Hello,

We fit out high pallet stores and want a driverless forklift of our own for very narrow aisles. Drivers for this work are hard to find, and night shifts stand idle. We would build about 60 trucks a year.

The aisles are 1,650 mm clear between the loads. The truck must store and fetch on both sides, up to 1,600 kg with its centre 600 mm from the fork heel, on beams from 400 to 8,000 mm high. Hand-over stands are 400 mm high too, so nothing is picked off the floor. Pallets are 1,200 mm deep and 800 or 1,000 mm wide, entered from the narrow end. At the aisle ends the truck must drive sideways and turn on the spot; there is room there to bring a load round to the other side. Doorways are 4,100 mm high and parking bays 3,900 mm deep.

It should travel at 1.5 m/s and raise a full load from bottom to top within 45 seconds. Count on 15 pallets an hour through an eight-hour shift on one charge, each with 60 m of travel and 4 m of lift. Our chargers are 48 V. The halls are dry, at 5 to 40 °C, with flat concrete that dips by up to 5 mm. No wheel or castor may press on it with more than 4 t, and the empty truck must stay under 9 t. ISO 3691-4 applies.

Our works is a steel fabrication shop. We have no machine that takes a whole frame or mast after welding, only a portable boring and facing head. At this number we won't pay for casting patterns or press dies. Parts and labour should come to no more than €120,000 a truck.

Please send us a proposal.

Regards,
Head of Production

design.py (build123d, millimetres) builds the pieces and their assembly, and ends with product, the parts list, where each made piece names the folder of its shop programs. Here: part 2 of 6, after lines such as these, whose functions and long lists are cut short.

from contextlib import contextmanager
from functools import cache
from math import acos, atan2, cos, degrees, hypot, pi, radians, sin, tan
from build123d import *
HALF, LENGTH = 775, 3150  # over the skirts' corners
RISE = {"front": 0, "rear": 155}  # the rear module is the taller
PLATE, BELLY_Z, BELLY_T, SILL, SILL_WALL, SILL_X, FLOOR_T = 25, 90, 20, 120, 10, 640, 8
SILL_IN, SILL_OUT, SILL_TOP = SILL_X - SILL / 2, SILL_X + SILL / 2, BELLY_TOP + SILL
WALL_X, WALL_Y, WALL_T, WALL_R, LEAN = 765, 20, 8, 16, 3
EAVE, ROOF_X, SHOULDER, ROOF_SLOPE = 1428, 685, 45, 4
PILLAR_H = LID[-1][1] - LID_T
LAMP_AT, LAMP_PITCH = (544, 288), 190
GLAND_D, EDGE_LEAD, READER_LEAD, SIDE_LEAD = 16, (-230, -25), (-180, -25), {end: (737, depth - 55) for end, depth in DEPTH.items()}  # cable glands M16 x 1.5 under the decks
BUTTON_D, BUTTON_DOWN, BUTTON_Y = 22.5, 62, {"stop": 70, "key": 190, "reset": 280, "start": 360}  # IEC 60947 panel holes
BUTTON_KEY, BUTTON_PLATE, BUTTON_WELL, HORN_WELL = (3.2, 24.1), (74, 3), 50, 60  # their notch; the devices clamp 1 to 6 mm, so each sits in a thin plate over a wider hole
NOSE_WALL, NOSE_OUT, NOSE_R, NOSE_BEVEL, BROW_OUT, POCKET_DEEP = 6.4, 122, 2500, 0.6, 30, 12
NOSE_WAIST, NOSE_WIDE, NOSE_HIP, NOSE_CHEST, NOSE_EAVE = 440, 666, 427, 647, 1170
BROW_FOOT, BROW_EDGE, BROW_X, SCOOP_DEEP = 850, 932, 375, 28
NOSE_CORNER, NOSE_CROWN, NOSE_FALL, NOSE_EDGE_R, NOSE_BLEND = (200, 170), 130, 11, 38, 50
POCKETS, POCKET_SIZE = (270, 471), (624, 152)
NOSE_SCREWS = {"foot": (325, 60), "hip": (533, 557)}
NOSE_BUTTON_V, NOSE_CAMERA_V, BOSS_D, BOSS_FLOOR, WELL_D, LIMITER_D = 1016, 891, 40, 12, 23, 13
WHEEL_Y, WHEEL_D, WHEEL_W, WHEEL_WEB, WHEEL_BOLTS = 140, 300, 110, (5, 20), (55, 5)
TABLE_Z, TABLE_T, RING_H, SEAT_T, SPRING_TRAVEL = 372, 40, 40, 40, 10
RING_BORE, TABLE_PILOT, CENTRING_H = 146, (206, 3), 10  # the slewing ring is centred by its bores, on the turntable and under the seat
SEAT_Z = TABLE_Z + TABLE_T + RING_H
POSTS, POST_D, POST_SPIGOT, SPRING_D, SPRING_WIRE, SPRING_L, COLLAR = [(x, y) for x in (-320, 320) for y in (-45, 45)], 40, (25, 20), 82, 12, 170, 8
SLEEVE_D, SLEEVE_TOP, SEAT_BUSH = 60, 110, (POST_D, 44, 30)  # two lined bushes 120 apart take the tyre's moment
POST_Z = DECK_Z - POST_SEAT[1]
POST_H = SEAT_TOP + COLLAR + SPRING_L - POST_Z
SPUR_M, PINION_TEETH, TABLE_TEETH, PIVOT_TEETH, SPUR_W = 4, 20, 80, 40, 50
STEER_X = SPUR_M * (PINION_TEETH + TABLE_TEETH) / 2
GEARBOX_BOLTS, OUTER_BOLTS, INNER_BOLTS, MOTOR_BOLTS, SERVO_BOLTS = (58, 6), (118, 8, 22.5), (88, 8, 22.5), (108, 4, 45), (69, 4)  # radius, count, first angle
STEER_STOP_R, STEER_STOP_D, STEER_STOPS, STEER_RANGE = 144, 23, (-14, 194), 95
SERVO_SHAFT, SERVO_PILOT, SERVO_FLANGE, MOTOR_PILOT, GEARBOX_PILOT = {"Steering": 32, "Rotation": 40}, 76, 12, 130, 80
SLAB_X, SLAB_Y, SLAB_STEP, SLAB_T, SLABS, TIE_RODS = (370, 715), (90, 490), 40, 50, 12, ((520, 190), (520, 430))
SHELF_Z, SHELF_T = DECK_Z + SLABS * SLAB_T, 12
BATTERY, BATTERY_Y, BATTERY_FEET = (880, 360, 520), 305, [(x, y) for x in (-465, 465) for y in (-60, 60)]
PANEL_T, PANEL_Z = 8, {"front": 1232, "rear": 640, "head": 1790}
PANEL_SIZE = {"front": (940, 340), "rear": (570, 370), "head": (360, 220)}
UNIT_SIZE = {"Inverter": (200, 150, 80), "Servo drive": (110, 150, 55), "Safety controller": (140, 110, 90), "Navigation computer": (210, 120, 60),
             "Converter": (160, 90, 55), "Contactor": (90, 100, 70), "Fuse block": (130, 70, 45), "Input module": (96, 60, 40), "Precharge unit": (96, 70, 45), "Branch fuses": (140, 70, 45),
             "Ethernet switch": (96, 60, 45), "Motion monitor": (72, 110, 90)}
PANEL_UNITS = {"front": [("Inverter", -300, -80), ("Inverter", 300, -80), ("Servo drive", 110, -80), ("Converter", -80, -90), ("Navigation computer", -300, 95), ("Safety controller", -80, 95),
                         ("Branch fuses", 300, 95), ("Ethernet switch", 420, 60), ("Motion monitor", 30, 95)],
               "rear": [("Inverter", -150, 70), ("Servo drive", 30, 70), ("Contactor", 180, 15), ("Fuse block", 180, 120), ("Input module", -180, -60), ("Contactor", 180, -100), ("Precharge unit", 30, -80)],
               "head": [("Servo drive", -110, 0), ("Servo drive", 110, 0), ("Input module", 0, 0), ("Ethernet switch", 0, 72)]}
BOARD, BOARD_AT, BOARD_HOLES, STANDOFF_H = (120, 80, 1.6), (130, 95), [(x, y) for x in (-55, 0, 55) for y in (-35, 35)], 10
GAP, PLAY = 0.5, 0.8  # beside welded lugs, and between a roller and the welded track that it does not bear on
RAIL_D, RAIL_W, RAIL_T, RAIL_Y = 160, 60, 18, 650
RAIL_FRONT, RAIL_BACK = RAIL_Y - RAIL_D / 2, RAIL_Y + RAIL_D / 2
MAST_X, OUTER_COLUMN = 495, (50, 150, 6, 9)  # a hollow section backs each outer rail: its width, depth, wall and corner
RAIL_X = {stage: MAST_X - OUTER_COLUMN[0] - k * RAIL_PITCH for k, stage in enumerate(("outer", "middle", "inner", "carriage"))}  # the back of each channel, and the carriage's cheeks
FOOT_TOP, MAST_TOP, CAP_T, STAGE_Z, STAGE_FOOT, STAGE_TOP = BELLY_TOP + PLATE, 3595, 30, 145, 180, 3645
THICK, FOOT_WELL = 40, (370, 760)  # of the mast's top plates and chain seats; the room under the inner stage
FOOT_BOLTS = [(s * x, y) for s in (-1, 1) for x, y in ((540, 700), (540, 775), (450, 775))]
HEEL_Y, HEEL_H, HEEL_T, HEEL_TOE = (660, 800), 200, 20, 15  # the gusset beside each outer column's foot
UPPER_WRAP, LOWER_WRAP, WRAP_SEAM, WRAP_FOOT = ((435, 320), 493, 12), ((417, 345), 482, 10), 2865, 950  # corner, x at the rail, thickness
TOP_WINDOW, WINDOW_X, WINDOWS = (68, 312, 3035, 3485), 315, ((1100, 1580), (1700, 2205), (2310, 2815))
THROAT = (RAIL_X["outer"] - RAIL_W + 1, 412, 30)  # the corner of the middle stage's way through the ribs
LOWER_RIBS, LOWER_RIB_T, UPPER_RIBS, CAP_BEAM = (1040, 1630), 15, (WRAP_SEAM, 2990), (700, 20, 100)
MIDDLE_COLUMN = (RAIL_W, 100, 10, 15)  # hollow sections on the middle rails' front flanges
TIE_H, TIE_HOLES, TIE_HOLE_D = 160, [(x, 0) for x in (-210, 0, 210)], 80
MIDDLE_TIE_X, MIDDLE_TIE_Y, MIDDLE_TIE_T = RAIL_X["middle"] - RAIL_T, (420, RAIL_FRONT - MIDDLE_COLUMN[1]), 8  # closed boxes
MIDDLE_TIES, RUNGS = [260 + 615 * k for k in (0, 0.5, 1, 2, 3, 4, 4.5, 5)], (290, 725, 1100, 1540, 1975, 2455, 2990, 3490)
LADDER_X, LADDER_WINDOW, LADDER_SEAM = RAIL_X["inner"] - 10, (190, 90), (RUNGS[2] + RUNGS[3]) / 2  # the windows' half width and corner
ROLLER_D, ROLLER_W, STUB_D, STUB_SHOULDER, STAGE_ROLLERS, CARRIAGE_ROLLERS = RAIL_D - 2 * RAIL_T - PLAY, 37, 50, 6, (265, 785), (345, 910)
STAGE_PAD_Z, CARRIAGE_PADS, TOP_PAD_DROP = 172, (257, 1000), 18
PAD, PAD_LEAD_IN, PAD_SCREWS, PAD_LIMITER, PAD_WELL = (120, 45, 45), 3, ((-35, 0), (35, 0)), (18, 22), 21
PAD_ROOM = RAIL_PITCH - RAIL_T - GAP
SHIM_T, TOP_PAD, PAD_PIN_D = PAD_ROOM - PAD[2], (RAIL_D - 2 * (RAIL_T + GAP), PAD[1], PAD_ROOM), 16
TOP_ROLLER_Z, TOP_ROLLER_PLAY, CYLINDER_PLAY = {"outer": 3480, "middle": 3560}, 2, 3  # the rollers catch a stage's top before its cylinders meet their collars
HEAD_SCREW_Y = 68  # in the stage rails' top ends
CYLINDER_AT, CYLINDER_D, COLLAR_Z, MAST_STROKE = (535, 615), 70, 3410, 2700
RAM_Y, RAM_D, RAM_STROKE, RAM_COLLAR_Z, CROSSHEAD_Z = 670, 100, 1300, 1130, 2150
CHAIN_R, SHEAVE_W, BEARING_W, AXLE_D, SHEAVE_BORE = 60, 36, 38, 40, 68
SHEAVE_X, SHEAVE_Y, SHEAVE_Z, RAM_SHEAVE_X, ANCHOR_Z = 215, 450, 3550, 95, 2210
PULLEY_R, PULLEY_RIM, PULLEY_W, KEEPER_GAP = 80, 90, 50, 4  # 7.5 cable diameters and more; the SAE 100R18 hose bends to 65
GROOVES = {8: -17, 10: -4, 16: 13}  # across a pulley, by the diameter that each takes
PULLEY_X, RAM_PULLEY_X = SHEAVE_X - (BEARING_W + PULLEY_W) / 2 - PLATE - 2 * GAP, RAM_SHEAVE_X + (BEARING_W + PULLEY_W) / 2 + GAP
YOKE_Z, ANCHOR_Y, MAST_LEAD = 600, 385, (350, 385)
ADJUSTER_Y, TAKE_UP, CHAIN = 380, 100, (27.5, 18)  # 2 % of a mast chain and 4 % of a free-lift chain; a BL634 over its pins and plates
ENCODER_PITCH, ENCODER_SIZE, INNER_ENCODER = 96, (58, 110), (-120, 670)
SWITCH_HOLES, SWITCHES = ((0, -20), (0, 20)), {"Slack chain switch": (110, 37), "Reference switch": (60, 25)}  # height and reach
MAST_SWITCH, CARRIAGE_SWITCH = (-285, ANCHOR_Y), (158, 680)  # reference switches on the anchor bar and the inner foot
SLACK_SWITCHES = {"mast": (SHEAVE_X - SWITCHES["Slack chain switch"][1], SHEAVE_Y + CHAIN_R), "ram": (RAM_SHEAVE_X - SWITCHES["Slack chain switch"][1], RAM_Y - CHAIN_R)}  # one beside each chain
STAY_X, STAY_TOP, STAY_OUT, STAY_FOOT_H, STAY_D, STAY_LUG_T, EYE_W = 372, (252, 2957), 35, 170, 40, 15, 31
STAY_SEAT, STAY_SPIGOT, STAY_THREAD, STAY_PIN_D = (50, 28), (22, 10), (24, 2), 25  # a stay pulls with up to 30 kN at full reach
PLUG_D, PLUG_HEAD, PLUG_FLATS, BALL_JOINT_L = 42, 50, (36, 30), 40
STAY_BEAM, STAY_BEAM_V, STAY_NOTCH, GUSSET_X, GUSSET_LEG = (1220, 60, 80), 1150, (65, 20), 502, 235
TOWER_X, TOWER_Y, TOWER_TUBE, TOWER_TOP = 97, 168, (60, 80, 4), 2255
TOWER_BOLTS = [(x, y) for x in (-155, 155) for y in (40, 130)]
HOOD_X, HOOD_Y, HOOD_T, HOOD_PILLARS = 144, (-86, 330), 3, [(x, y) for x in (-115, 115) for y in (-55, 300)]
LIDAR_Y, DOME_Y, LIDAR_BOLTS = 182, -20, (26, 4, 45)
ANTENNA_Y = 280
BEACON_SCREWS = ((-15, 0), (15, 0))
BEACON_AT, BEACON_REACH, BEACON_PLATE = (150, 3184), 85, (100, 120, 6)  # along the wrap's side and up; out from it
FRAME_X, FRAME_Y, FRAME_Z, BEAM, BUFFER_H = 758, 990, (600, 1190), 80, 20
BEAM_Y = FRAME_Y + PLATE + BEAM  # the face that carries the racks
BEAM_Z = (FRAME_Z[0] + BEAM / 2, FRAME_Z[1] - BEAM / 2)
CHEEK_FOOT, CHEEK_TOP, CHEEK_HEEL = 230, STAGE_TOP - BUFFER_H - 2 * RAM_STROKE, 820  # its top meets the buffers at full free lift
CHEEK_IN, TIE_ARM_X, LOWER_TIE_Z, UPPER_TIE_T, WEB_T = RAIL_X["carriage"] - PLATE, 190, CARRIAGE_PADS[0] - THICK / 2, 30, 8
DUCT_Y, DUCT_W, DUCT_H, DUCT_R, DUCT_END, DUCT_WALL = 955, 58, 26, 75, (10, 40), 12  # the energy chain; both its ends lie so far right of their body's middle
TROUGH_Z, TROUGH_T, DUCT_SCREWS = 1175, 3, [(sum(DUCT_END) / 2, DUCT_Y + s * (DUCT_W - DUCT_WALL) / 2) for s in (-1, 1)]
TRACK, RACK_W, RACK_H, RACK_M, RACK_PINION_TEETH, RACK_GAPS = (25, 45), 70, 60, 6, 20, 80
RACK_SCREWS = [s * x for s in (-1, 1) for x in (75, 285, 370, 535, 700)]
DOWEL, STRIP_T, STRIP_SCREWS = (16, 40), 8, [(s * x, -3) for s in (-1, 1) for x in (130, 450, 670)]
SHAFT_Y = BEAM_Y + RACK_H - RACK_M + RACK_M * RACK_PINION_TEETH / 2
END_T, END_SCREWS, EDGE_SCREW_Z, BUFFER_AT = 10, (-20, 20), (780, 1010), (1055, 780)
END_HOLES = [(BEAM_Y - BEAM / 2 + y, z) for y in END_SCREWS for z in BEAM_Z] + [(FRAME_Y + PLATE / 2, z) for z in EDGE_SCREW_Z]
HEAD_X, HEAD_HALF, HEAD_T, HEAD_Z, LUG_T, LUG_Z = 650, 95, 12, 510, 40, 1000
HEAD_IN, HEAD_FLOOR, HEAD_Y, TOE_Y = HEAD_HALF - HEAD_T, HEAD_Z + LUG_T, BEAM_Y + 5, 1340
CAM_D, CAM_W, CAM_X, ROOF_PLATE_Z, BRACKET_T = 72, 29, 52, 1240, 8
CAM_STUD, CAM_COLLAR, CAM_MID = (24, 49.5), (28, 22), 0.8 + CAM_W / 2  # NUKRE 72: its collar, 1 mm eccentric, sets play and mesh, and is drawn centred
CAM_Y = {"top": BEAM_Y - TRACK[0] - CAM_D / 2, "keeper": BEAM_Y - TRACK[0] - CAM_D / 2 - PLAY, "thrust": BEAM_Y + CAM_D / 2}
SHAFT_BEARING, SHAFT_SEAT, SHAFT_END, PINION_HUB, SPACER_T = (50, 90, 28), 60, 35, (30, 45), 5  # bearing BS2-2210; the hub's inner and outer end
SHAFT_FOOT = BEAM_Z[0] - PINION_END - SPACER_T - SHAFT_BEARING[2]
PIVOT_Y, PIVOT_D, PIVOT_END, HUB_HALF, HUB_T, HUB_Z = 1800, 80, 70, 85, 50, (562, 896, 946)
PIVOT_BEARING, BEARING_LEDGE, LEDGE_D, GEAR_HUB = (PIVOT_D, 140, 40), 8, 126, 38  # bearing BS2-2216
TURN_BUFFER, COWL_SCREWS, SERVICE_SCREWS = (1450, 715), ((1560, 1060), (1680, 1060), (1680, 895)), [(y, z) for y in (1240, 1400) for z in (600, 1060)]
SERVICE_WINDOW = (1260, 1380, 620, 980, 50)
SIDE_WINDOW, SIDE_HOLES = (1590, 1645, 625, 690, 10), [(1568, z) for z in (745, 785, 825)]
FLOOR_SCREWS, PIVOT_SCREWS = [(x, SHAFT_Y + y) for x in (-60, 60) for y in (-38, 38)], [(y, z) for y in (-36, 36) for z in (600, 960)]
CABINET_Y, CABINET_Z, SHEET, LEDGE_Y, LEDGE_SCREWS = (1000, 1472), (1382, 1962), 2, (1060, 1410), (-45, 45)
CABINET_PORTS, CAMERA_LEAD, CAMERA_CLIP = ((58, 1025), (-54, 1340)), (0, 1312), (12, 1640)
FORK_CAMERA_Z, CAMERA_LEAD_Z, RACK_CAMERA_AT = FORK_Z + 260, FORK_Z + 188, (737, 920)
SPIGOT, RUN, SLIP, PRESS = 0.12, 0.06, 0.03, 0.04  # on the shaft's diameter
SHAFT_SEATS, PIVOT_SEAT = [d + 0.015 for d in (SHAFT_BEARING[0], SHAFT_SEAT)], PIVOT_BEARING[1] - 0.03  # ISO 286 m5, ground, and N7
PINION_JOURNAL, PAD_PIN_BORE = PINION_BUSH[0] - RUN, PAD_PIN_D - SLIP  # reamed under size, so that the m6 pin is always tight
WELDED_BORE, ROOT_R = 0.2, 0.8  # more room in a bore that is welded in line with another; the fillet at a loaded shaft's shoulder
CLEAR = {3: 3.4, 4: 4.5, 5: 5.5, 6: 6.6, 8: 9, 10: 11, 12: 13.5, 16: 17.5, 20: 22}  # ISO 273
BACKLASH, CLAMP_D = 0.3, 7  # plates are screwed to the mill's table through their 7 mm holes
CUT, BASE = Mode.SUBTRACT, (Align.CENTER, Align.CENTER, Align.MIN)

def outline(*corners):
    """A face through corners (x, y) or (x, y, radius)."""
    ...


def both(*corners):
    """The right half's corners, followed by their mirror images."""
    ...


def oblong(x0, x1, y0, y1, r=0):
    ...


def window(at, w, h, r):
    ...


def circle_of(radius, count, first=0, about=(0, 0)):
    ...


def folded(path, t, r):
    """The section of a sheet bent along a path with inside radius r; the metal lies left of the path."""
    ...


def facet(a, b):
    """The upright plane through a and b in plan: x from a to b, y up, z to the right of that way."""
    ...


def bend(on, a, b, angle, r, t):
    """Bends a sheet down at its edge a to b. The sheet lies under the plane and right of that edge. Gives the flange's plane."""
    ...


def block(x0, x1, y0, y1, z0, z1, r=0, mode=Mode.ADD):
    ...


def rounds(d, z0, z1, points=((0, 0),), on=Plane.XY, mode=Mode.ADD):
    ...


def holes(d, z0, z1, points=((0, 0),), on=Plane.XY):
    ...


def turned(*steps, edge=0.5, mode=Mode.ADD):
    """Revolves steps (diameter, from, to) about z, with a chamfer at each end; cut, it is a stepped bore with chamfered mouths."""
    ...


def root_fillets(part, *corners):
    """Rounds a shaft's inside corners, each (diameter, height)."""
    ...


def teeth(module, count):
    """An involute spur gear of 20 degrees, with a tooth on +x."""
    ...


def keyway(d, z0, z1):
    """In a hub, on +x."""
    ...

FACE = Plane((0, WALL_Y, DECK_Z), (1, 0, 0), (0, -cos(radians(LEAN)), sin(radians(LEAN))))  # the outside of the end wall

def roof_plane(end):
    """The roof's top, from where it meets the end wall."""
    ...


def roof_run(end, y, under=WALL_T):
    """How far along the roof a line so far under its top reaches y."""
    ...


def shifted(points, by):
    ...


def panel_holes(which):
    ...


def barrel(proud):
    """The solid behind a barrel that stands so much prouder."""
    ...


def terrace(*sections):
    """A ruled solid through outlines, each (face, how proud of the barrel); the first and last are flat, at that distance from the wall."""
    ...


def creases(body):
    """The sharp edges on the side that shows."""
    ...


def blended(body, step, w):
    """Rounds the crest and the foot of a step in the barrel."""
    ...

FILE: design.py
@cache
def nose_body(end, w=0):
    """The nose as one solid that runs on past its rim and foot; with w, the room inside a wall so thick."""
    eave, (run, rise) = NOSE_EAVE + RISE[end], NOSE_CORNER

    def shield(d):
        e = NOSE_BEVEL * d + w * hypot(1, NOSE_BEVEL)
        up = e * tan(atan2(NOSE_WIDE - NOSE_WAIST, NOSE_CHEST - NOSE_HIP) / 2)
        corner, top = eave - 0.42 * w, eave + NOSE_CROWN - d * tan(radians(NOSE_FALL)) - w / cos(radians(NOSE_FALL))
        half = ((NOSE_WAIST - e, -60), (NOSE_WAIST - e, NOSE_HIP + up, 150 + e), (NOSE_WIDE - e, NOSE_CHEST + up, 200 - e), (NOSE_WIDE - e, corner, 80 - 1.1 * w),
                (NOSE_WIDE - e - (top - corner) * run / rise, top, 200 - w))
        return (Plane.XY.offset(d) * outline(*both(*half))).outer_wire()

    brow = lambda foot, x, r: outline(*both((x - w / 2, foot + RISE[end] + w / 2, r - w / 2), (x + 35 - w / 2, 1700)))
    hem, crest = brow(BROW_FOOT - 8, BROW_X + 47, 130), brow(BROW_EDGE + 8, BROW_X, 85)
    raised = terrace((hem, -20), (hem, -3 - 0.9 * w), (crest, BROW_OUT + 3 - 0.9 * w), (crest, 400)) & barrel(BROW_OUT - w)
    body = blended((barrel(-w) + raised) & Solid.extrude(Plane.XY.offset(-40) * oblong(-HALF, HALF, -70, 1600), (0, 0, 400)), BROW_OUT, w)
    slot = lambda v, less: window((0, v), POCKET_SIZE[0] - 2 * less, POCKET_SIZE[1] - 2 * less, POCKET_SIZE[1] / 2 - less - 6)
    for v in POCKETS:
        floor, rim = slot(v, 35 - 0.4 * w), slot(v, -7 - 0.4 * w)
        body -= terrace((floor, 20), (floor, -POCKET_DEEP - 3 - 0.92 * w), (rim, 3 - 0.92 * w), (rim, 300)) - barrel(-POCKET_DEEP - w)
    body = blended(body, -POCKET_DEEP, w)
    scoop = lambda less: outline(*both((334 - less, -100), (250 - less, 92 - less, 125 - 0.8 * less)))
    floor, rim = scoop(100 - 0.3 * w), scoop(-0.3 * w)
    body -= terrace((floor, 20), (floor, -SCOOP_DEEP - 2 - 0.95 * w), (rim, 2 - 0.95 * w), (rim, 300)) - barrel(-SCOOP_DEEP - w)
    body = (blended(body, -SCOOP_DEEP, w) & Solid.make_loft([shield(-20), shield(250)], ruled=True)).solid()
    return body.fillet(NOSE_EDGE_R - w, creases(body)).solid()


@cache
def nose_seat(end, u, v, w=0):
    """The plane that touches the nose's outside, or with w its inside, over a point of the wall."""
    point, normal = max(nose_body(end, w).find_intersection_points(Axis((u, v, -50), (0, 0, 1))), key=lambda hit: hit[0].Z)
    return Plane(point, Vector(0, 1, 0).cross(normal), normal)


def nose_cover(end):
    with BuildPart() as p:
        add(nose_body(end))
        add(nose_body(end, NOSE_WALL), mode=CUT)
        block(-HALF, HALF, 1, 2000, 0.5, 400, mode=Mode.INTERSECT)
        holes(WELL_D, 0, 200, both(*NOSE_SCREWS.values()))
        holes(BUTTON_WELL, -10, 5, on=nose_seat(end, 0, NOSE_BUTTON_V + RISE[end]))
        holes(BUTTON_D, -10, 5, on=nose_seat(end, 0, NOSE_CAMERA_V + RISE[end]))
        if end == "front":
            holes(STAY_NOTCH[0], -NOSE_EAVE - 150, -NOSE_EAVE, both((STAY_X, STAY_NOTCH[1])), Plane.XZ)  # open to the rim: the cover comes off with the stays in place
    return p.part


@cache
def make_front_nose_cover():
    return nose_cover("front")


@cache
def make_rear_nose_cover():
    return nose_cover("rear")


def boss_seat(which):
    return nose_seat("front", *NOSE_SCREWS[which], NOSE_WALL)


def boss_height(which):
    return boss_seat(which).origin.Z - 0.15 / boss_seat(which).z_dir.Z


def boss_mitre(which):
    return degrees(acos(boss_seat(which).z_dir.Z))


def boss(which):
    """Glued into the nose; the screw sits at the bottom of its well."""
    height, a = boss_height(which), radians(boss_mitre(which))
    with BuildPart() as p:
        rounds(BOSS_D, 0, height + (BOSS_D / 2 - 3) * tan(a))
        split(bisect_by=Plane((0, 0, height), z_dir=(sin(a), 0, cos(a))), keep=Keep.BOTTOM)
        holes(LIMITER_D, 0, BOSS_FLOOR)
        holes(WELL_D - 2, BOSS_FLOOR, height + BOSS_D)
    return p.part


@cache
def make_foot_boss():
    return boss("foot")


@cache
def make_hip_boss():
    return boss("hip")


# ================================================================ Drive units and counterweights
@cache
def make_drive_seat():
    """Carries both motors on top and the slewing ring below; it rides on four posts."""
    with BuildPart() as p:
        extrude(outline(*both((70, -135, 40), (135, -92, 20), (366, -92, 40), (366, 92, 40), (135, 92, 20), (70, 135, 40))), SEAT_T)
        holes(MOTOR_PILOT, 0, SEAT_T)
        holes(SERVO_PILOT, 0, SEAT_T, [(STEER_X, 0)])
        holes(SLEEVE_D, 0, SEAT_T, POSTS)
        holes(CLEAR[10], 0, SEAT_T, circle_of(*INNER_BOLTS))
        holes(18, SEAT_T - 16, SEAT_T, circle_of(*INNER_BOLTS))
        holes(10, SEAT_T - 24, SEAT_T, circle_of(*MOTOR_BOLTS) + circle_of(*SERVO_BOLTS, about=(STEER_X, 0)))
        holes(STEER_STOP_D, 0, SEAT_T, [circle_of(STEER_STOP_R, 1, a)[0] for a in STEER_STOPS])
        holes(CLAMP_D, 0, SEAT_T, both((352, 0), (145, 72), (145, -72)))
    return p.part


@cache
def make_steering_stop():
    with BuildPart() as p:
        turned((STEER_STOP_D - 1, 4 - RING_H - SEAT_T, -SEAT_T), (STEER_STOP_D + 1.5 * PRESS, -SEAT_T, -1), edge=1)
    return p.part


@cache
def make_guide_sleeve():
    """Holds a bush at each end; its collar is the spring's lower seat."""
    with BuildPart() as p:
        turned((SLEEVE_D + 2 * PRESS, -SEAT_T, 0), (SPRING_D + 2, 0, COLLAR), (SPRING_D - 2 * SPRING_WIRE - 3, COLLAR, SLEEVE_TOP), edge=1)
        turned((SEAT_BUSH[1], -SEAT_T, SLEEVE_TOP), edge=1, mode=CUT)
    return p.part


@cache
def make_seat_spring():
    with BuildPart() as p:
        rounds(SPRING_D, 0, SPRING_L)
        holes(SPRING_D - 2 * SPRING_WIRE, 0, SPRING_L)
    return p.part


@cache
def make_spring_post():
    """Its spigot stands in a bored hole of the deck. The seat comes down on its shoulder when the wheel hangs free."""
    shoulder, (d, length) = SEAT_Z - POST_Z - SPRING_TRAVEL, POST_SPIGOT
    with BuildPart() as p:
        turned((d - RUN, -length, 0), (70, 0, shoulder), (POST_D - 0.2, shoulder, POST_H), edge=1)
        root_fillets(p, (POST_D - 0.2, shoulder))
        holes(16, -length, 42 - length)
        holes(16, POST_H - 52, POST_H)
        holes(13, -35, 35, [(0, 50)], Plane.XZ)  # for a tommy bar
    return p.part


@cache
def make_post_washer():
    return end_washer(50, 16)


@cache
def make_spring_cap():
    """The spring's upper seat; its skirt ends the seat's upward travel. Its screw has 20 mm of thread when the spring is still free, and draws it down."""
    skirt_l = COLLAR + SPRING_L - SLEEVE_TOP - SPRING_TRAVEL
    with BuildPart() as p:
        turned((SPRING_D - 2 * SPRING_WIRE - 4, -skirt_l, 0), (SPRING_D + 2, 0, 12), edge=1)
        turned((POST_D + 2, -skirt_l, 0), (CLEAR[16], 0, 12), mode=CUT)
    return p.part


@cache
def make_turntable():
    top = TABLE_T + TABLE_PILOT[1]
    with BuildPart() as p:
        extrude(teeth(SPUR_M, TABLE_TEETH), TABLE_T)
        turned((TABLE_PILOT[0] - RUN, TABLE_T - 1, top))
        turned((GEARBOX_PILOT, 0, top), edge=1, mode=CUT)
        holes(CLEAR[12], 0, top, circle_of(*GEARBOX_BOLTS))
        holes(10, TABLE_T - 20, TABLE_T, circle_of(*OUTER_BOLTS) + [(0, STEER_STOP_R)])
    return p.part


@cache
def make_centring_ring():
    """Pressed into the motor's bore from below, it holds the slewing ring in line with the motor."""
    with BuildPart() as p:
        turned((RING_BORE - RUN, -CENTRING_H, 0), (MOTOR_PILOT + 2 * PRESS, 0, 2 * CENTRING_H), edge=1)
        turned((MOTOR_PILOT - 20, -CENTRING_H, 2 * CENTRING_H), edge=1, mode=CUT)
    return p.part


def spur_gear(count, bore, *hub):
    """With a hub of steps (diameter, from, to) beyond its teeth."""
    length = hub[-1][2] if hub else SPUR_W
    with BuildPart() as p:
        extrude(teeth(SPUR_M, count), SPUR_W)
        if hub:
            turned(*hub, edge=0)
        turned((bore, 0, length), edge=1, mode=CUT)
        keyway(bore, 0, length)
    return p.part


@cache
def make_servo_pinion():
    return spur_gear(PINION_TEETH, SERVO_SHAFT["Steering"])


def end_washer(d, screw):
    with BuildPart() as p:
        rounds(d, 0, 6)
        holes(CLEAR[screw], 0, 6)
    return p.part


@cache
def make_end_washer():
    return end_washer(52, 10)


@cache
def make_pivot_washer():
    return end_washer(100, 16)


def slab_outline():
    """Set back in front, so that a hand with a key reaches the lamp's screws."""
    (x0, x1), (y0, y1), step, r = SLAB_X, SLAB_Y, SLAB_STEP, 18
    x, y = LAMP_AT[0] + 56, WHEEL_Y + 120
    return outline(*((*corner, r) for corner in ((x0, y0 + step), (x, y0 + step), (x, y0), (x1, y0), (x1, y1), (x0 - step, y1), (x0 - step, y), (x0, y))))


@cache
def make_counterweight_slab():
    with BuildPart() as p:
        extrude(slab_outline(), SLAB_T)
        holes(CLEAR[20], 0, SLAB_T, TIE_RODS)
    return p.part


@cache
def make_counterweight_base():
    """The lowest slab is welded to the deck, and takes the tie rods."""
    with BuildPart() as p:
        extrude(slab_outline(), SLAB_T)
        holes(20, 0, SLAB_T, TIE_RODS)
    return p.part


@cache
def make_battery_shelf():
    with BuildPart() as p:
        extrude(oblong(-555, 555, BATTERY_Y - BATTERY[1] / 2, SLAB_Y[1], 15), SHELF_T)
        holes(CLEAR[20], 0, SHELF_T, both(*TIE_RODS))
        holes(10, 0, SHELF_T, shifted(BATTERY_FEET, (0, BATTERY_Y)))
        extrude(window((0, BATTERY_Y - BATTERY[1] / 2), 140, 30, 10), SHELF_T, mode=Mode.SUBTRACT)  # clears the battery's cables
    return p.part


def unit_holes(unit):
    w, h, _ = UNIT_SIZE[unit]
    return [(x * (w / 2 - 8), y * (h / 2 - 8)) for x, y in ([(-1, -1), (1, 1)] + [(-1, 1), (1, -1)] * (unit == "Inverter"))]


def panel(which):
    """An aluminium plate that carries the electrics and spreads their heat."""
    with BuildPart() as p:
        extrude(window((0, 0), *PANEL_SIZE[which], 8), PANEL_T)
        holes(8 if which == "head" else CLEAR[6], 0, PANEL_T, panel_holes(which))
        holes(6, 0, PANEL_T, [h for unit, *at in PANEL_UNITS[which] for h in shifted(unit_holes(unit), at)])
        if which == "front":
            holes(3, 0, PANEL_T, shifted(BOARD_HOLES, BOARD_AT))
    return p.part


@cache
def make_front_panel():
    return panel("front")


@cache
def make_rear_panel():
    return panel("rear")


@cache
def make_head_panel():
    return panel("head")


@cache
def make_stop_relay_board():
    with BuildPart() as p:
        extrude(window((0, 0), *BOARD[:2], 0), BOARD[2])
        holes(3.2, 0, BOARD[2], BOARD_HOLES)
    return p.part


# ================================================================ Mast
def rail(length, stubs=()):
    """A rolled mast channel: its back on y = 0, open toward +y."""
    with BuildPart() as p:
        extrude(oblong(-RAIL_D / 2, RAIL_D / 2, 0, RAIL_W), length)
        block(RAIL_T - RAIL_D / 2, RAIL_D / 2 - RAIL_T, RAIL_T, RAIL_W, 0, length, mode=CUT)
        holes(PAD_PIN_BORE, -RAIL_D / 2, RAIL_D / 2, [(RAIL_T + PAD_ROOM / 2, length - TOP_PAD_DROP)], Plane.YZ)
        if stubs:
            holes(25, -RAIL_T, 0, [(0, z - STAGE_Z) for z in stubs], Plane.XZ)
            holes(12, -RAIL_T, 0, shifted(PAD_SCREWS, (0, STAGE_PAD_Z - STAGE_Z)), Plane.XZ)
            holes(10, length - 20, length, both((HEAD_SCREW_Y, RAIL_T / 2)))
    return p.part


@cache
def make_outer_rail():
    return rail(MAST_TOP - FOOT_TOP)


@cache
def make_stage_rail():
    return rail(STAGE_TOP - STAGE_Z, STAGE_ROLLERS)


def column(section, length):
    w, d, t, r = section
    with BuildPart() as p:
        extrude(window((0, 0), w, d, r), length)
        extrude(window((0, 0), w - 2 * t, d - 2 * t, r - t), length, mode=CUT)
    return p.part


@cache
def make_outer_column():
    """Welded along the outer rail's back, it makes a closed section of it."""
    return column(OUTER_COLUMN, MAST_TOP - FOOT_TOP)


@cache
def make_mast_foot():
    with BuildPart() as p:
        extrude(oblong(5 - SILL_IN, SILL_IN - 5, RAIL_FRONT - 2, 810, 10), PLATE)
        block(-FOOT_WELL[0], FOOT_WELL[0], RAIL_FRONT - 50, FOOT_WELL[1], 0, PLATE, 20, CUT)
        holes(CLEAR[20], 0, PLATE, FOOT_BOLTS)
        holes(24, 0, PLATE, both(CYLINDER_AT))
    return p.part


@cache
def make_mast_heel():
    """Laps an outer column's side, and spreads the mast's moment over the foot; one seam runs round it and the column."""
    (front, back), (_, depth, _, corner) = HEEL_Y, OUTER_COLUMN
    with BuildPart() as p:
        extrude(outline((front, 0), (back, 0), (back, HEEL_TOE), (RAIL_FRONT + depth - corner, HEEL_H), (front, HEEL_H)), HEEL_T)
    return p.part


def wrap_path(wrap):
    corner, x, t = wrap
    splay = atan2(x - corner[0], RAIL_FRONT - corner[1])
    return both(corner, (x, RAIL_FRONT - t * sin(splay) - 0.03))[2:] + [corner, (x, RAIL_FRONT - t * sin(splay) - 0.03)]


def beacon_place(side):
    path = wrap_path(UPPER_WRAP)
    if side > 0:
        return facet(*path[2:]).location * Pos(*BEACON_AT)
    return facet(*path[:2]).location * Pos((Vector(path[1]) - Vector(path[0])).length - BEACON_AT[0], BEACON_AT[1])


@cache
def make_upper_wrap():
    (_, y), _, t = UPPER_WRAP
    x0, x1, z0, z1 = TOP_WINDOW
    with BuildPart() as p:
        extrude(Plane.XY.offset(WRAP_SEAM) * folded(wrap_path(UPPER_WRAP), t, 24), MAST_TOP - WRAP_SEAM)
        for a, b in ((x0, x1), (-x1, -x0)):
            extrude(Plane.XZ.offset(-y) * oblong(a, b, z0, z1, 55), -t, mode=CUT)
        for side in (-1, 1):
            holes(22, -t, 0, on=Plane(beacon_place(side)))
        holes(22, -t, 0, both((367, MAST_TOP - 40)), Plane.XZ.offset(-y))
    return p.part


@cache
def make_lower_wrap():
    (_, y), _, t = LOWER_WRAP
    path = wrap_path(LOWER_WRAP)
    with BuildPart() as p:
        extrude(Plane.XY.offset(WRAP_FOOT) * folded(path, t, 20), WRAP_SEAM - WRAP_FOOT)
        for z0, z1 in WINDOWS:
            extrude(Plane.XZ.offset(-y) * oblong(-WINDOW_X, WINDOW_X, z0, z1, 85), -t, mode=CUT)
            notch = facet(*path[2:]) * outline((260, z0 - 20), (95, z0 + 105, 50), (95, z1 - 70, 50), (260, z1 + 22))
            for side in (notch, notch.mirror(Plane.YZ)):
                extrude(side, t + 1, both=True, mode=CUT)
    return p.part


@cache
def make_mast_cap():
    """Ties the outer rails and the wrap together by the top pads; the moving stages pass through its throat."""
    web, flange, x = RAIL_X["outer"] - RAIL_T, RAIL_FRONT + RAIL_T - 2, THROAT[0]
    rim = ((448, 288, 60), (590, 560, 40), (590, 662, 8), (MAST_X, 662), (MAST_X, RAIL_BACK, 10), (web, RAIL_BACK), (web, flange), (x, flange))
    with BuildPart() as p:
        extrude(outline(*both(*rim, (x, 404, 45), (290, 404, 60), (240, 374), (185, 353, 60), (110, 353, 40), (70, 376, 40))), THICK)
        for at in both(CYLINDER_AT):
            slot = CYLINDER_D + 2 * CYLINDER_PLAY
            extrude(window((at[0], at[1] + 40), slot, slot + 80, slot / 2), THICK, mode=CUT)
    return p.part


@cache
def make_cap_beam():
    """Under the cap, where the pulleys leave it narrow."""
    with BuildPart() as p:
        Box(*CAP_BEAM, align=(Align.CENTER, Align.MIN, Align.MAX))
    return p.part


@cache
def make_cap_lug():
    with BuildPart() as p:
        extrude(outline((0, 0), (80, 0), (80, 38, 5), (0, 52, 5)), 10)
        holes(11, 0, 10, [(18, 32), (52, 24)])
    return p.part


@cache
def make_cylinder_collar():
    back = MAST_X - CYLINDER_AT[0]
    with BuildPart() as p:
        extrude(outline((back, -50), (50, -50, 45), (50, 50, 45), (back, 50)), 15)
        holes(CYLINDER_D + 2 * CYLINDER_PLAY, 0, 15)
        block(back, 0, -25, 25, 0, 15, mode=CUT)
    return p.part


def wrap_rib(wrap, t):
    """Fills a wrap from rail to rail, and so keeps the rails from spreading. Hose and cables pass through it."""
    ((x0, y0), (x1, y1)), sheet = wrap_path(wrap)[2:], wrap[2]
    splay = atan2(x1 - x0, y1 - y0)
    side = lambda at, *r: (x0 + (at - y0) * tan(splay) - (sheet + GAP) / cos(splay), at, *r)
    extrude(outline(*both(side(y0 + sheet, 25), side(RAIL_FRONT), (THROAT[0], RAIL_FRONT), THROAT)), t)
    holes(22, 0, t, both(MAST_LEAD))
    for at in both((PULLEY_X, SHEAVE_Y - PULLEY_R - 5)):
        extrude(window(at, PULLEY_W + 6, 40, 8), t, mode=CUT)


@cache
def make_lower_rib():
    with BuildPart() as p:
        wrap_rib(LOWER_WRAP, LOWER_RIB_T)
    return p.part


@cache
def make_upper_rib():
    """Two lie where the middle stage's foot pads stand at full lift. The chains and the encoder's wire pass through them."""
    with BuildPart() as p:
        wrap_rib(UPPER_WRAP, PLATE)
        holes(22, 0, PLATE, [(0, ANCHOR_Y)])
        for at in both((SHEAVE_X, ANCHOR_Y)):
            extrude(window(at, 44, 32, 8), PLATE, mode=CUT)
    return p.part

@cache
def make_anchor_bar():
    """The rib that takes the mast chains' adjusting bolts."""
    with BuildPart() as p:
        wrap_rib(LOWER_WRAP, THICK)
        holes(CLEAR[20], 0, THICK, both((SHEAVE_X, ADJUSTER_Y)))
        holes(6, THICK - 14, THICK, both((ENCODER_PITCH / 2, ANCHOR_Y)))
        holes(6, THICK - 14, THICK, SWITCH_HOLES, Plane(Pos(*MAST_SWITCH) * Rot(0, 0, 90)))
    return p.part


@cache
def make_middle_column():
    """Keeps the open rail from twisting under the side pads."""
    return column(MIDDLE_COLUMN, STAGE_TOP - STAGE_Z)


@cache
def make_middle_tie():
    """A channel across both columns, closed to a box by its cover."""
    (front, back), z = MIDDLE_TIE_Y, TIE_H / 2
    with BuildPart() as p:
        extrude(Plane.YZ * folded([(back, z), (front, z), (front, -z), (back, -z)], MIDDLE_TIE_T, 2 * MIDDLE_TIE_T), MIDDLE_TIE_X, both=True)
        holes(TIE_HOLE_D - 20, -MIDDLE_TIE_T, 0, TIE_HOLES, Plane.XZ.offset(-front))  # clear of the bends
    return p.part


@cache
def make_tie_cover():
    with BuildPart() as p:
        extrude(window((0, 0), 2 * MIDDLE_TIE_X, TIE_H - 2 * MIDDLE_TIE_T, 0), MIDDLE_TIE_T)
        holes(TIE_HOLE_D, 0, MIDDLE_TIE_T, TIE_HOLES)
    return p.part


@cache
def make_middle_foot():
    """Ties the rails' rear flanges together by the foot pads."""
    x = RAIL_X["middle"]
    with BuildPart() as p:
        extrude(outline(*both((x - RAIL_W, RAIL_BACK + 26, 25), (x - RAIL_W, RAIL_BACK), (x, RAIL_BACK), (x, RAIL_BACK + 85, 40))), CAP_T)
    return p.part


def ladder(low, high):
    """Welded all along the inner rails' front flanges: the rungs' corners are wide curves in the plate, and no weld lies across them."""
    half, r = LADDER_WINDOW
    with BuildPart() as p:
        extrude(oblong(-LADDER_X, LADDER_X, low, high), PLATE)
        for below, above in zip(RUNGS, RUNGS[1:]):
            extrude(oblong(-half, half, below + TIE_H / 2, above - TIE_H / 2, r), PLATE, mode=CUT)
        holes(TIE_HOLE_D, 0, PLATE, [(x, z) for x, _ in TIE_HOLES for z in RUNGS])
    return p.part


@cache
def make_lower_ladder():
    return ladder(STAGE_FOOT + CAP_T, LADDER_SEAM)


@cache
def make_upper_ladder():
    return ladder(LADDER_SEAM, STAGE_TOP)


@cache
def make_middle_head():
    """The side cylinders push under its ends; the sheaves hang from its front, which keeps hose and cables in their grooves. The encoder's wire hangs from its tongue."""
    web, tip, flange = RAIL_X["middle"] - RAIL_T, RAIL_X["middle"] - RAIL_W, RAIL_FRONT + RAIL_T - 2
    with BuildPart() as p:
        extrude(outline(*both((15, ANCHOR_Y - 10, 8), (45, SHEAVE_Y - 40), (400, SHEAVE_Y - 40, 8), (568, 590, 8), (568, 650, 8), (400, RAIL_BACK), (web, RAIL_BACK), (web, flange), (tip, flange), (tip, 535, 25))), THICK)
        holes(CLEAR[16], 0, THICK, both(CYLINDER_AT))
    return p.part


@cache
def make_sheave_lug():
    """Hangs from the middle head and stands on the top tie, so that both carry the chain's pull. Each pair is welded on a mandrel through its bores."""
    top, tie, seat = STAGE_TOP - SHEAVE_Z, MIDDLE_TIE_Y[1] - SHEAVE_Y, MIDDLE_TIES[-1] + TIE_H / 2 - SHEAVE_Z
    with BuildPart() as p:
        extrude(outline((-40, top), (-40, seat + 40, 30), (tie - 25, seat), (tie, seat), (40, seat + 25, 30), (40, top)), PLATE)
        holes(CLAMP_D, 0, PLATE, both((22, 65), (22, -70)))
        holes(AXLE_D + WELDED_BORE, 0, PLATE)
    return p.part


SHEAVE_PIN_L = 2 * PLATE + BEARING_W + PULLEY_W + 4 * GAP
CROSSHEAD_HALF = RAM_PULLEY_X + PULLEY_W / 2 + GAP


@cache
def make_sheave_pin():
    with BuildPart() as p:
        turned((AXLE_D - SLIP, -SHEAVE_PIN_L, 0), (52, 0, 8), edge=1)
        holes(10, -SHEAVE_PIN_L, 20 - SHEAVE_PIN_L)
    return p.part


def grooved(rim, width, bore, grooves):
    """A wheel with grooves (tread diameter, middle, width)."""
    steps, z = [], -width / 2
    for tread, middle, w in grooves:
        steps += [(rim, z, middle - w / 2), (tread, middle - w / 2, middle + w / 2)]
        z = middle + w / 2
    with BuildPart() as p:
        turned(*steps, (rim, z, width / 2), edge=1)
        turned((bore, -width / 2, width / 2), edge=1, mode=CUT)
    return p.part


@cache
def make_chain_sheave():
    return grooved(2 * CHAIN_R + 16, SHEAVE_W, SHEAVE_BORE - 1.5 * PRESS, [(2 * CHAIN_R - 18, 0, 29)])


@cache
def make_hose_pulley():
    return grooved(2 * PULLEY_RIM, PULLEY_W, AXLE_D + 0.3, [(2 * PULLEY_R - d, at, d + 1) for d, at in GROOVES.items()])


@cache
def make_pulley_keeper():
    """Clamped to the crosshead's end, it holds the pulley on its journal and the cables in their grooves."""
    top = PULLEY_RIM + KEEPER_GAP
    with BuildPart() as p:
        extrude(Plane.YZ * folded([(-28, 0), (top, 0), (top, -PULLEY_W)], 6, 6), 26, both=True)
        holes(CLEAR[10], 0, 6)
    return p.part


@cache
def make_stub_axle():
    """Welded into a rail or cheek; z = 0 is that face. The roller is pressed on, and the next rail's web shuts it in."""
    with BuildPart() as p:
        turned((24.9, -15, 0), (62, 0, STUB_SHOULDER), (STUB_D + PRESS, STUB_SHOULDER, STUB_SHOULDER + ROLLER_W + 0.4), edge=1)
    return p.part


def pad(size):
    """Of acetal, greased; it slides on its top, along y."""
    length, width, t = size
    extrude(Plane.YZ * outline(*both((width / 2, 0), (width / 2, t - PAD_LEAD_IN), (width / 2 - PAD_LEAD_IN, t))), length / 2, both=True)


@cache
def make_side_pad():
    """Screwed to a stage's foot or a carriage cheek, it slides on the next rail's web."""
    d, length = PAD_LIMITER
    with BuildPart() as p:
        pad(PAD)
        holes(d, 0, length, PAD_SCREWS)
        holes(PAD_WELL, length, PAD[2], PAD_SCREWS)
    return p.part


@cache
def make_pad_shim():
    """Under a side pad; its thickness is picked to suit the welded mast, and again as the pad wears."""
    with BuildPart() as p:
        extrude(window((0, 0), *PAD[:2], 3), SHIM_T)
        holes(CLEAR[12], 0, SHIM_T, PAD_SCREWS)
    return p.part


@cache
def make_top_pad():
    """Pinned into a rail's top once the next stage is in, and faced to suit it; that stage's back slides on it."""
    with BuildPart() as p:
        pad(TOP_PAD)
        holes(PAD_PIN_D + GAP, -RAIL_D / 2, RAIL_D / 2, [(0, PAD_ROOM / 2)], Plane.YZ)
    return p.part


TOP_ROLLER_Y = RAIL_BACK + TOP_ROLLER_PLAY + CAM_D / 2


@cache
def make_roller_lug():
    """On a rail's rear flange; its roller stands behind the next stage, which the load always leans toward it."""
    foot = RAIL_BACK - TOP_ROLLER_Y
    with BuildPart() as p:
        extrude(outline((foot, -40), (30, -40, 30), (30, 40, 30), (foot, 40)), PLATE)
        holes(CAM_COLLAR[0], 0, PLATE)
    return p.part


@cache
def make_inner_foot():
    x = RAIL_X["inner"] - RAIL_W
    with BuildPart() as p:
        extrude(oblong(-x, x, MIDDLE_TIE_Y[1] + 10, RAIL_BACK), CAP_T)
        holes(20, 0, CAP_T, both((SHEAVE_X, SHEAVE_Y + CHAIN_R)))
        holes(24, 0, CAP_T, [(0, RAM_Y)])
        holes(6, CAP_T - 14, CAP_T, both((ENCODER_PITCH / 2, 0)), Plane(Pos(*INNER_ENCODER) * Rot(0, 0, 90)))
        holes(6, CAP_T - 14, CAP_T, [h for at in (CARRIAGE_SWITCH, *both(SLACK_SWITCHES["mast"])) for h in shifted(SWITCH_HOLES, at)])
    return p.part


INNER_HEAD_SCREWS = both(*((RAIL_X["inner"] - RAIL_T / 2, RAIL_Y + s * HEAD_SCREW_Y) for s in (-1, 1)))
LIFT_BUFFERS = both((RAIL_X["carriage"] - PLATE / 2, RAIL_Y))


@cache
def make_inner_head():
    """Closes the inner rails once the carriage is in, and carries its buffers."""
    with BuildPart() as p:
        extrude(oblong(-RAIL_X["inner"], RAIL_X["inner"], RAIL_FRONT - 8, RAIL_BACK + 8, 8), PLATE)
        holes(CLEAR[10], 0, PLATE, INNER_HEAD_SCREWS)
        holes(8, 0, PLATE, LIFT_BUFFERS)
    return p.part


@cache
def make_ram_collar():
    """Steadies the free-lift cylinder, and takes the fixed ends of its chains."""
    with BuildPart() as p:
        extrude(outline(*both((118, RAIL_FRONT), (118, 640, 15), (68, 660), (68, RAM_Y + 68, 45))), THICK)
        holes(RAM_D + 1, 0, THICK, [(0, RAM_Y)])
        holes(20, 0, THICK, both((RAM_SHEAVE_X, RAM_Y - CHAIN_R)))
        holes(6, THICK - 14, THICK, both(*shifted(SWITCH_HOLES, SLACK_SWITCHES["ram"])))
    return p.part


@cache
def make_crosshead():
    """Lies across the free-lift rod, with a sheave and a pulley on each journal."""
    shoulder = RAM_SHEAVE_X - BEARING_W / 2
    with BuildPart() as p:
        turned((AXLE_D - SLIP, -CROSSHEAD_HALF, -shoulder), (78, -shoulder, shoulder), (AXLE_D - SLIP, shoulder, CROSSHEAD_HALF), edge=1)
        holes(CLEAR[16], -40, 40, on=Plane.YZ)
        holes(45, -40, -22, on=Plane.YZ)
        holes(25, 18, 40, on=Plane.YZ)
        for z in (-CROSSHEAD_HALF, CROSSHEAD_HALF - 20):
            holes(10, z, z + 20)
    return p.part


# ---- Stays
STAY_BASE = FACE.location * Plane((0, STAY_BEAM_V, STAY_OUT), (1, 0, 0), (0, 1, 0)).location  # on the anchor, up the wall
STAY_WAY = Vector(0, *STAY_TOP) - STAY_BASE.position
STAY_LINE = Plane(STAY_BASE.position, (1, 0, 0), STAY_WAY)  # seat, foot and tube lie in one line, so that none of them is bent
STAY_SPAN, STAY_SLANT = STAY_WAY.length, STAY_WAY.get_angle(FACE.y_dir)
STAY_ENDS = (STAY_SEAT[1] + STAY_FOOT_H + BALL_JOINT_L, STAY_SPAN - 88)
STAY_PIN_L = EYE_W + 2 * (GAP + STAY_LUG_T)


@cache
def make_stay_beam():
    """Spans the hatch, and leads the stays' pull into the wall on both sides of it."""
    length, depth, height = STAY_BEAM
    with BuildPart() as p:
        block(-length / 2, length / 2, STAY_OUT - depth, STAY_OUT, -height, 0)
    return p.part


@cache
def make_stay_gusset():
    wall = lambda v, off=0: tuple(FACE.from_local_coords((0, v, -WALL_T - off)))[1:]
    roof = lambda run, off=0: tuple(roof_plane("front").from_local_coords((0, run, -WALL_T - off)))[1:]
    low = STAY_BEAM_V - GUSSET_LEG
    with BuildPart() as p:
        extrude(outline(wall(low), wall(low, 15), roof(GUSSET_LEG, 15), roof(GUSSET_LEG), roof(15), wall(STAY_BEAM_V - 15)), 10)  # behind the beam, which a stay twists with up to 1,900 N m
    return p.part


@cache
def make_stay_seat():
    """Mitred onto the beam; its top is square to the stay, and centres the foot, which is welded on all round."""
    (d, height), (spigot, depth) = STAY_SEAT, STAY_SPIGOT
    with BuildPart() as p:
        rounds(d, -5, height)
        split(bisect_by=Plane.XY.rotated((STAY_SLANT, 0, 0)))
        holes(spigot, height - depth - 2, height)
    return p.part


@cache
def make_stay_foot():
    (spigot, depth), top = STAY_SPIGOT, STAY_FOOT_H
    r, shank = (spigot - WELDED_BORE) / 2, STAY_D / 2
    with BuildPart() as p:
        revolve(Plane.XZ * outline((0, -depth), (r - 1, -depth), (r, 1 - depth), (r, 0), (shank - 6, 0), (shank, 6), (shank, top - 42), (44, top - 42), (44, top - 20), (24, top), (0, top)), Axis.Z)
        holes(STAY_THREAD[0], top - 36, top)
    return p.part


@cache
def make_stay_tube():
    with BuildPart() as p:
        rounds(STAY_D, 0, STAY_ENDS[1] - STAY_ENDS[0] - 2 * PLUG_HEAD)
        holes(STAY_D - 8, 0, STAY_SPAN)
    return p.part


@cache
def make_stay_plug():
    """A spanner on its flats turns the stay, to plumb the mast."""
    across_flats, length = PLUG_FLATS
    with BuildPart() as p:
        turned((STAY_D - 8.4, -30, 0), (PLUG_D, 0, PLUG_HEAD), edge=1)
        holes(STAY_THREAD[0], 4, PLUG_HEAD)
        for y in (across_flats / 2, -across_flats / 2 - 10):
            block(-PLUG_D, PLUG_D, y, y + 10, PLUG_HEAD - length, PLUG_HEAD, mode=CUT)
    return p.part


@cache
def make_stay_pin():
    with BuildPart() as p:
        turned((STAY_PIN_D - RUN, 0.5 - STAY_PIN_L, 0), (38, 0, 8), edge=1)
        holes(10, 0.5 - STAY_PIN_L, 20 - STAY_PIN_L)
    return p.part


@cache
def make_stay_pad():
    with BuildPart() as p:
        extrude(window((0, 0), 100, 125, 12), 12)
    return p.part


@cache
def make_stay_lug():
    """Each pair is reamed in line after welding."""
    foot = UPPER_WRAP[0][1] - 12 - STAY_TOP[0]
    with BuildPart() as p:
        extrude(outline((-30, -30, 26), (foot, -48), (foot, 48), (-30, 30, 26)), STAY_LUG_T)
        holes(STAY_PIN_D, 0, STAY_LUG_T)
    return p.part


# ---- Sensor tower and beacons
def tower_base():
    roof = roof_plane("front")
    return roof.origin.Z + (TOWER_Y - roof.origin.Y) * tan(radians(ROOF_SLOPE)) + 10 / cos(radians(ROOF_SLOPE))


@cache
def make_tower_foot():
    with BuildPart() as p:
        extrude(oblong(-175, 175, 20, 150, 10), 10)
        holes(CLEAR[8], 0, 10, TOWER_BOLTS)
        holes(40, 0, 10, both((TOWER_X, roof_run("front", TOWER_Y))))
    return p.part


@cache
def make_tower_post():
    w, h, t = TOWER_TUBE
    with BuildPart() as p:
        block(-w / 2, w / 2, -h / 2, h / 2, -10, TOWER_TOP - tower_base(), 2 * t)
        block(t - w / 2, w / 2 - t, t - h / 2, h / 2 - t, -10, TOWER_TOP, t, CUT)
        split(bisect_by=Plane((0, 0, 0), z_dir=roof_plane("front").z_dir))
    return p.part


@cache
def make_tower_gusset():
    with BuildPart() as p:
        extrude(outline((0, 0), (-135, 0), (-135, -10), (-10, -100), (0, -100)), 10)
    return p.part


@cache
def make_tower_top():
    with BuildPart() as p:
        extrude(oblong(5 - HOOD_X, HOOD_X - 5, HOOD_Y[0] + 5, HOOD_Y[1] - 5, 5), 6)
        holes(40, 0, 6, both((TOWER_X, TOWER_Y)))
    return p.part


@cache
def make_sensor_hood():
    """A box folded down from its top, which is z = 0."""
    r, (y0, y1), drop = 3, HOOD_Y, PILLAR_H + 3
    x, a, b = HOOD_X - r - HOOD_T, y0 + r + HOOD_T, y1 - r - HOOD_T
    with BuildPart() as p:
        extrude(oblong(-x, x, a, b), -HOOD_T)
        for start, stop in (((-x, a + 1), (-x, b - 1)), ((1 - x, b), (x - 1, b)), ((x, b - 1), (x, a + 1)), ((x - 1, a), (1 - x, a))):
            side = bend(Plane.XY, start, stop, 90, r, HOOD_T)
            extrude(side * oblong(0, (Vector(stop) - Vector(start)).length, 0, drop), -HOOD_T)
        holes(22, -HOOD_X, HOOD_X, [(122, -62)], Plane.YZ)
        extrude(Plane.XZ.offset(-y0) * window((0, 10 - drop), 40, 14, 3), -HOOD_T, mode=CUT)
        holes(CLEAR[10], -HOOD_T, 0, HOOD_PILLARS)
        holes(BUTTON_D, -HOOD_T, 0, [(0, ANTENNA_Y)])
        for y in (LIDAR_Y, DOME_Y):
            holes(CLEAR[6], -HOOD_T, 0, circle_of(*LIDAR_BOLTS, about=(0, y)))
            holes(22, -HOOD_T, 0, [(0, y)])
    return p.part


@cache
def make_beacon_plate():
    with BuildPart() as p:
        extrude(window((0, 0), *BEACON_PLATE[:2], 10), BEACON_PLATE[2])
        holes(GLAND_D, 0, BEACON_PLATE[2])
    return p.part


@cache
def make_beacon_bracket():
    foot = BEACON_PLATE[2] + 4
    with BuildPart() as p:
        extrude(Plane.YZ * folded([(55, foot), (30, foot), (30, BEACON_REACH), (-30, BEACON_REACH), (-30, BEACON_REACH - 25)], 4, 4), 25, both=True)
        holes(CLEAR[6], BEACON_REACH - 4, BEACON_REACH, BEACON_SCREWS)
        holes(11, BEACON_REACH - 4, BEACON_REACH)
    return p.part


# ================================================================ Carriage
@cache
def make_carriage_cheek():
    front = RAIL_Y - 70
    edge = [(front, CHEEK_FOOT, 10), (CHEEK_HEEL, CHEEK_FOOT, 5), (CHEEK_HEEL, LOWER_TIE_Z + THICK), (FRAME_Y, FRAME_Z[0]), (FRAME_Y, TROUGH_Z), (DUCT_Y - 45, TROUGH_Z), (RAIL_Y + 110, CHEEK_TOP), (front, CHEEK_TOP, 10)]
    with BuildPart() as p:
        extrude(outline(*edge), PLATE)
        holes(25, 0, PLATE, [(RAIL_Y, z) for z in CARRIAGE_ROLLERS])
        holes(12, 0, PLATE, [(RAIL_Y + u, z) for z in CARRIAGE_PADS for u, _ in PAD_SCREWS])
    return p.part


def carriage_tie(front, back, r):
    """From cheek to cheek behind the free-lift cylinder, with an arm behind each side pad."""
    return outline(*both((TIE_ARM_X, front, r), (TIE_ARM_X, RAIL_Y), (CHEEK_IN - 16, RAIL_Y - 55), (CHEEK_IN, RAIL_Y - 55), (CHEEK_IN, back)))


@cache
def make_lower_carriage_tie():
    with BuildPart() as p:
        extrude(carriage_tie(RAM_Y + 76, CHEEK_HEEL, 40), THICK)
    return p.part


@cache
def make_upper_carriage_tie():
    """It passes the crosshead, and leads the upper pads' push into the frame."""
    with BuildPart() as p:
        extrude(carriage_tie(RAM_Y + PULLEY_RIM + 25, FRAME_Y, 65), UPPER_TIE_T)
        for at in both((135, 885)):  # for the head's cables
            extrude(window(at, 90, 50, 25), UPPER_TIE_T, mode=CUT)
    return p.part


@cache
def make_carriage_web():
    """Leads the lower pads' push from their tie up to the yoke."""
    with BuildPart() as p:
        extrude(oblong(-CHEEK_IN, CHEEK_IN, LOWER_TIE_Z + THICK, YOKE_Z), WEB_T)
    return p.part


@cache
def make_chain_trough():
    """Lies on both cheeks; the energy chain rolls out in it."""
    front, top = 2 * DUCT_Y - FRAME_Y, TROUGH_Z + 35
    with BuildPart() as p:
        extrude(Plane.YZ.offset(-FRAME_X) * folded([(front, top), (front, TROUGH_Z), (FRAME_Y, TROUGH_Z), (FRAME_Y, top)], TROUGH_T, 3), FRAME_X + RAIL_X["carriage"] + 10)
        holes(CLEAR[6], TROUGH_Z, TROUGH_Z + TROUGH_T, DUCT_SCREWS)
    return p.part


@cache
def make_chain_yoke():
    """Between the cheeks and the frame; its fingers reach under the free-lift sheaves."""
    y = RAM_Y + CHAIN_R
    with BuildPart() as p:
        extrude(outline(*both((60, y + 20, 10), (76, y - 40), (CHEEK_IN, y - 40), (CHEEK_IN, FRAME_Y))), THICK)
        extrude(window((0, FRAME_Y), 220, 300, 70), THICK, mode=CUT)  # for the lower rack's screws
        holes(CLEAR[20], 0, THICK, both((RAM_SHEAVE_X, y)))
    return p.part


@cache
def make_carriage_frame():
    mid = sum(FRAME_Z) / 2
    side = [(385, mid - 115, 20), (715, mid - 195, 12), (715, mid + 185, 12), (385, mid + 115, 20)]
    with BuildPart() as p:
        extrude(oblong(-FRAME_X, FRAME_X, *FRAME_Z), PLATE)
        for face in (outline(*side), outline(*both(*side)[4:]), window((0, mid), 400, 230, 30)):
            extrude(face, PLATE, mode=CUT)
        holes(40, 0, PLATE, [(x, z) for x in RACK_SCREWS for z in BEAM_Z])
        holes(6, 0, PLATE, [(x, z + s * ENCODER_PITCH / 2) for x, z in both(RACK_CAMERA_AT) for s in (-1, 1)])
        for x in (-FRAME_X, FRAME_X - 24):
            holes(10, x, x + 24, [(z, PLATE / 2) for z in EDGE_SCREW_Z], Plane.YZ)
    return p.part


@cache
def make_traverse_beam():
    """Along z; the rack lies on its +y face, the wear strip on its -x face."""
    with BuildPart() as p:
        Box(BEAM, BEAM, 2 * FRAME_X)
        holes(CLEAR[12], -BEAM / 2, BEAM / 2, [(0, x) for x in RACK_SCREWS], Plane.XZ)
        holes(DOWEL[0], -BEAM / 2, BEAM / 2, on=Plane.XZ)
        holes(8, -BEAM / 2, 14 - BEAM / 2, [(y, x) for x, y in STRIP_SCREWS], Plane.YZ)
        for z in (-FRAME_X, FRAME_X - 24):
            holes(10, z, z + 24, [(0, y) for y in END_SCREWS])
    return p.part


@cache
def make_traverse_track():
    """Welded flush with the rack's seat, both lying face down on the table, so that head and rack follow the same line."""
    with BuildPart() as p:
        Box(TRACK[1], TRACK[0], 2 * FRAME_X)
    return p.part


@cache
def make_wear_strip():
    """On the beam's inner face, under the rollers that carry the weight."""
    with BuildPart() as p:
        extrude(oblong(1 - FRAME_X, FRAME_X - 1, -20, BEAM / 2 + 3), STRIP_T)
        holes(CLEAR[8], 0, STRIP_T, STRIP_SCREWS)
    return p.part


@cache
def make_rack():
    """Along x, its back on z = 0, teeth up, a gap in the middle."""
    pitch, line, flank = pi * RACK_M, RACK_H - RACK_M, tan(radians(20))
    half = lambda z: pitch / 4 + 0.1 + (z - line) * flank
    gap = Plane.XZ * outline(*both((half(line - 1.25 * RACK_M), line - 1.25 * RACK_M), (half(RACK_H + 1), RACK_H + 1)))
    with BuildPart() as p:
        Box(RACK_GAPS * pitch, RACK_W, RACK_H, align=BASE)
        extrude(Sketch([gap.moved(Pos(k * pitch)) for k in range(-RACK_GAPS // 2, RACK_GAPS // 2 + 1)]), RACK_W, both=True, mode=CUT)
        holes(12, 0, 23, [(x, 0) for x in RACK_SCREWS])
        holes(DOWEL[0], 0, DOWEL[1] / 2 + 2)
    return p.part


@cache
def make_end_plate():
    with BuildPart() as p:
        extrude(oblong(FRAME_Y, BEAM_Y, *FRAME_Z, 10), END_T)
        extrude(window((BUFFER_AT[0] - 5, RACK_CAMERA_AT[1]), 56, 210, 28), END_T, mode=CUT)
        holes(CLEAR[10], 0, END_T, END_HOLES)
        holes(8, 0, END_T, [BUFFER_AT])
    return p.part


# ================================================================ Fork head
@cache
def make_head_floor():
    """Carries the lower track rollers and the pinion shaft's lower bearing."""
    with BuildPart() as p:
        extrude(outline(*both((HEAD_HALF, FRAME_Y + 10, 25), (HEAD_HALF, TOE_Y))), CAP_T)
        holes(SHAFT_BEARING[1], CAP_T + SHAFT_FOOT - HEAD_FLOOR, CAP_T, [(0, SHAFT_Y)])
        holes(SERVO_PILOT, 0, CAP_T, [(0, SHAFT_Y)])
        holes(CAM_COLLAR[0], 0, CAP_T, both((CAM_X, CAM_Y["keeper"]), (CAM_X, CAM_Y["thrust"])))
        holes(GLAND_D, 0, CAP_T, [CAMERA_LEAD])
        holes(8, 0, 18, FLOOR_SCREWS)
        holes(CLAMP_D, 0, CAP_T, both((70, 1080), (65, 1300)))
    return p.part


@cache
def make_bearing_cover():
    """Shuts the floor under the pinion shaft."""
    with BuildPart() as p:
        extrude(window((0, SHAFT_Y), 145, 100, 12), SHEET)
        holes(CLEAR[8], 0, SHEET, FLOOR_SCREWS)
    return p.part


def pivot_seat():
    holes(LEDGE_D, 0, BEARING_LEDGE, [(0, PIVOT_Y)])
    holes(PIVOT_SEAT, BEARING_LEDGE, LUG_T, [(0, PIVOT_Y)])


@cache
def make_head_toe():
    """Carries the lower pivot bearing. The head's seats are bored before welding: its spherical roller bearings align themselves by up to half a degree."""
    with BuildPart() as p:
        extrude(outline(*both((HEAD_HALF, TOE_Y), (HEAD_HALF, PIVOT_Y + HEAD_HALF, HEAD_HALF))), LUG_T)
        pivot_seat()
        holes(CLAMP_D, 0, LUG_T, both((65, 1420), (65, 1710)))
        holes(6, 0, 12, [CAMERA_CLIP])
    return p.part


@cache
def make_head_side():
    clear, top, end = BEAM_Y + RACK_H + 8, CABINET_Z[0], PIVOT_Y - HEAD_HALF - 10
    edge = [(1180, HEAD_FLOOR), (end, HEAD_FLOOR), (end, 1085), (CABINET_Y[1], 1085, 15), (CABINET_Y[1], top), (CABINET_Y[0], top), (CABINET_Y[0], ROOF_PLATE_Z),
            (clear, ROOF_PLATE_Z, 10), (clear, 1104, 10), (HEAD_Y, 1104), (HEAD_Y, 686), (1180, 686, 10)]
    with BuildPart() as p:
        extrude(outline(*edge), HEAD_T)
        extrude(oblong(*SERVICE_WINDOW), HEAD_T, mode=CUT)  # to grease the pinions
        extrude(oblong(*SIDE_WINDOW), HEAD_T, mode=CUT)
        holes(6, 0, HEAD_T, [*COWL_SCREWS, *SERVICE_SCREWS, *SIDE_HOLES])
        holes(8, 0, HEAD_T, [TURN_BUFFER])
    return p.part
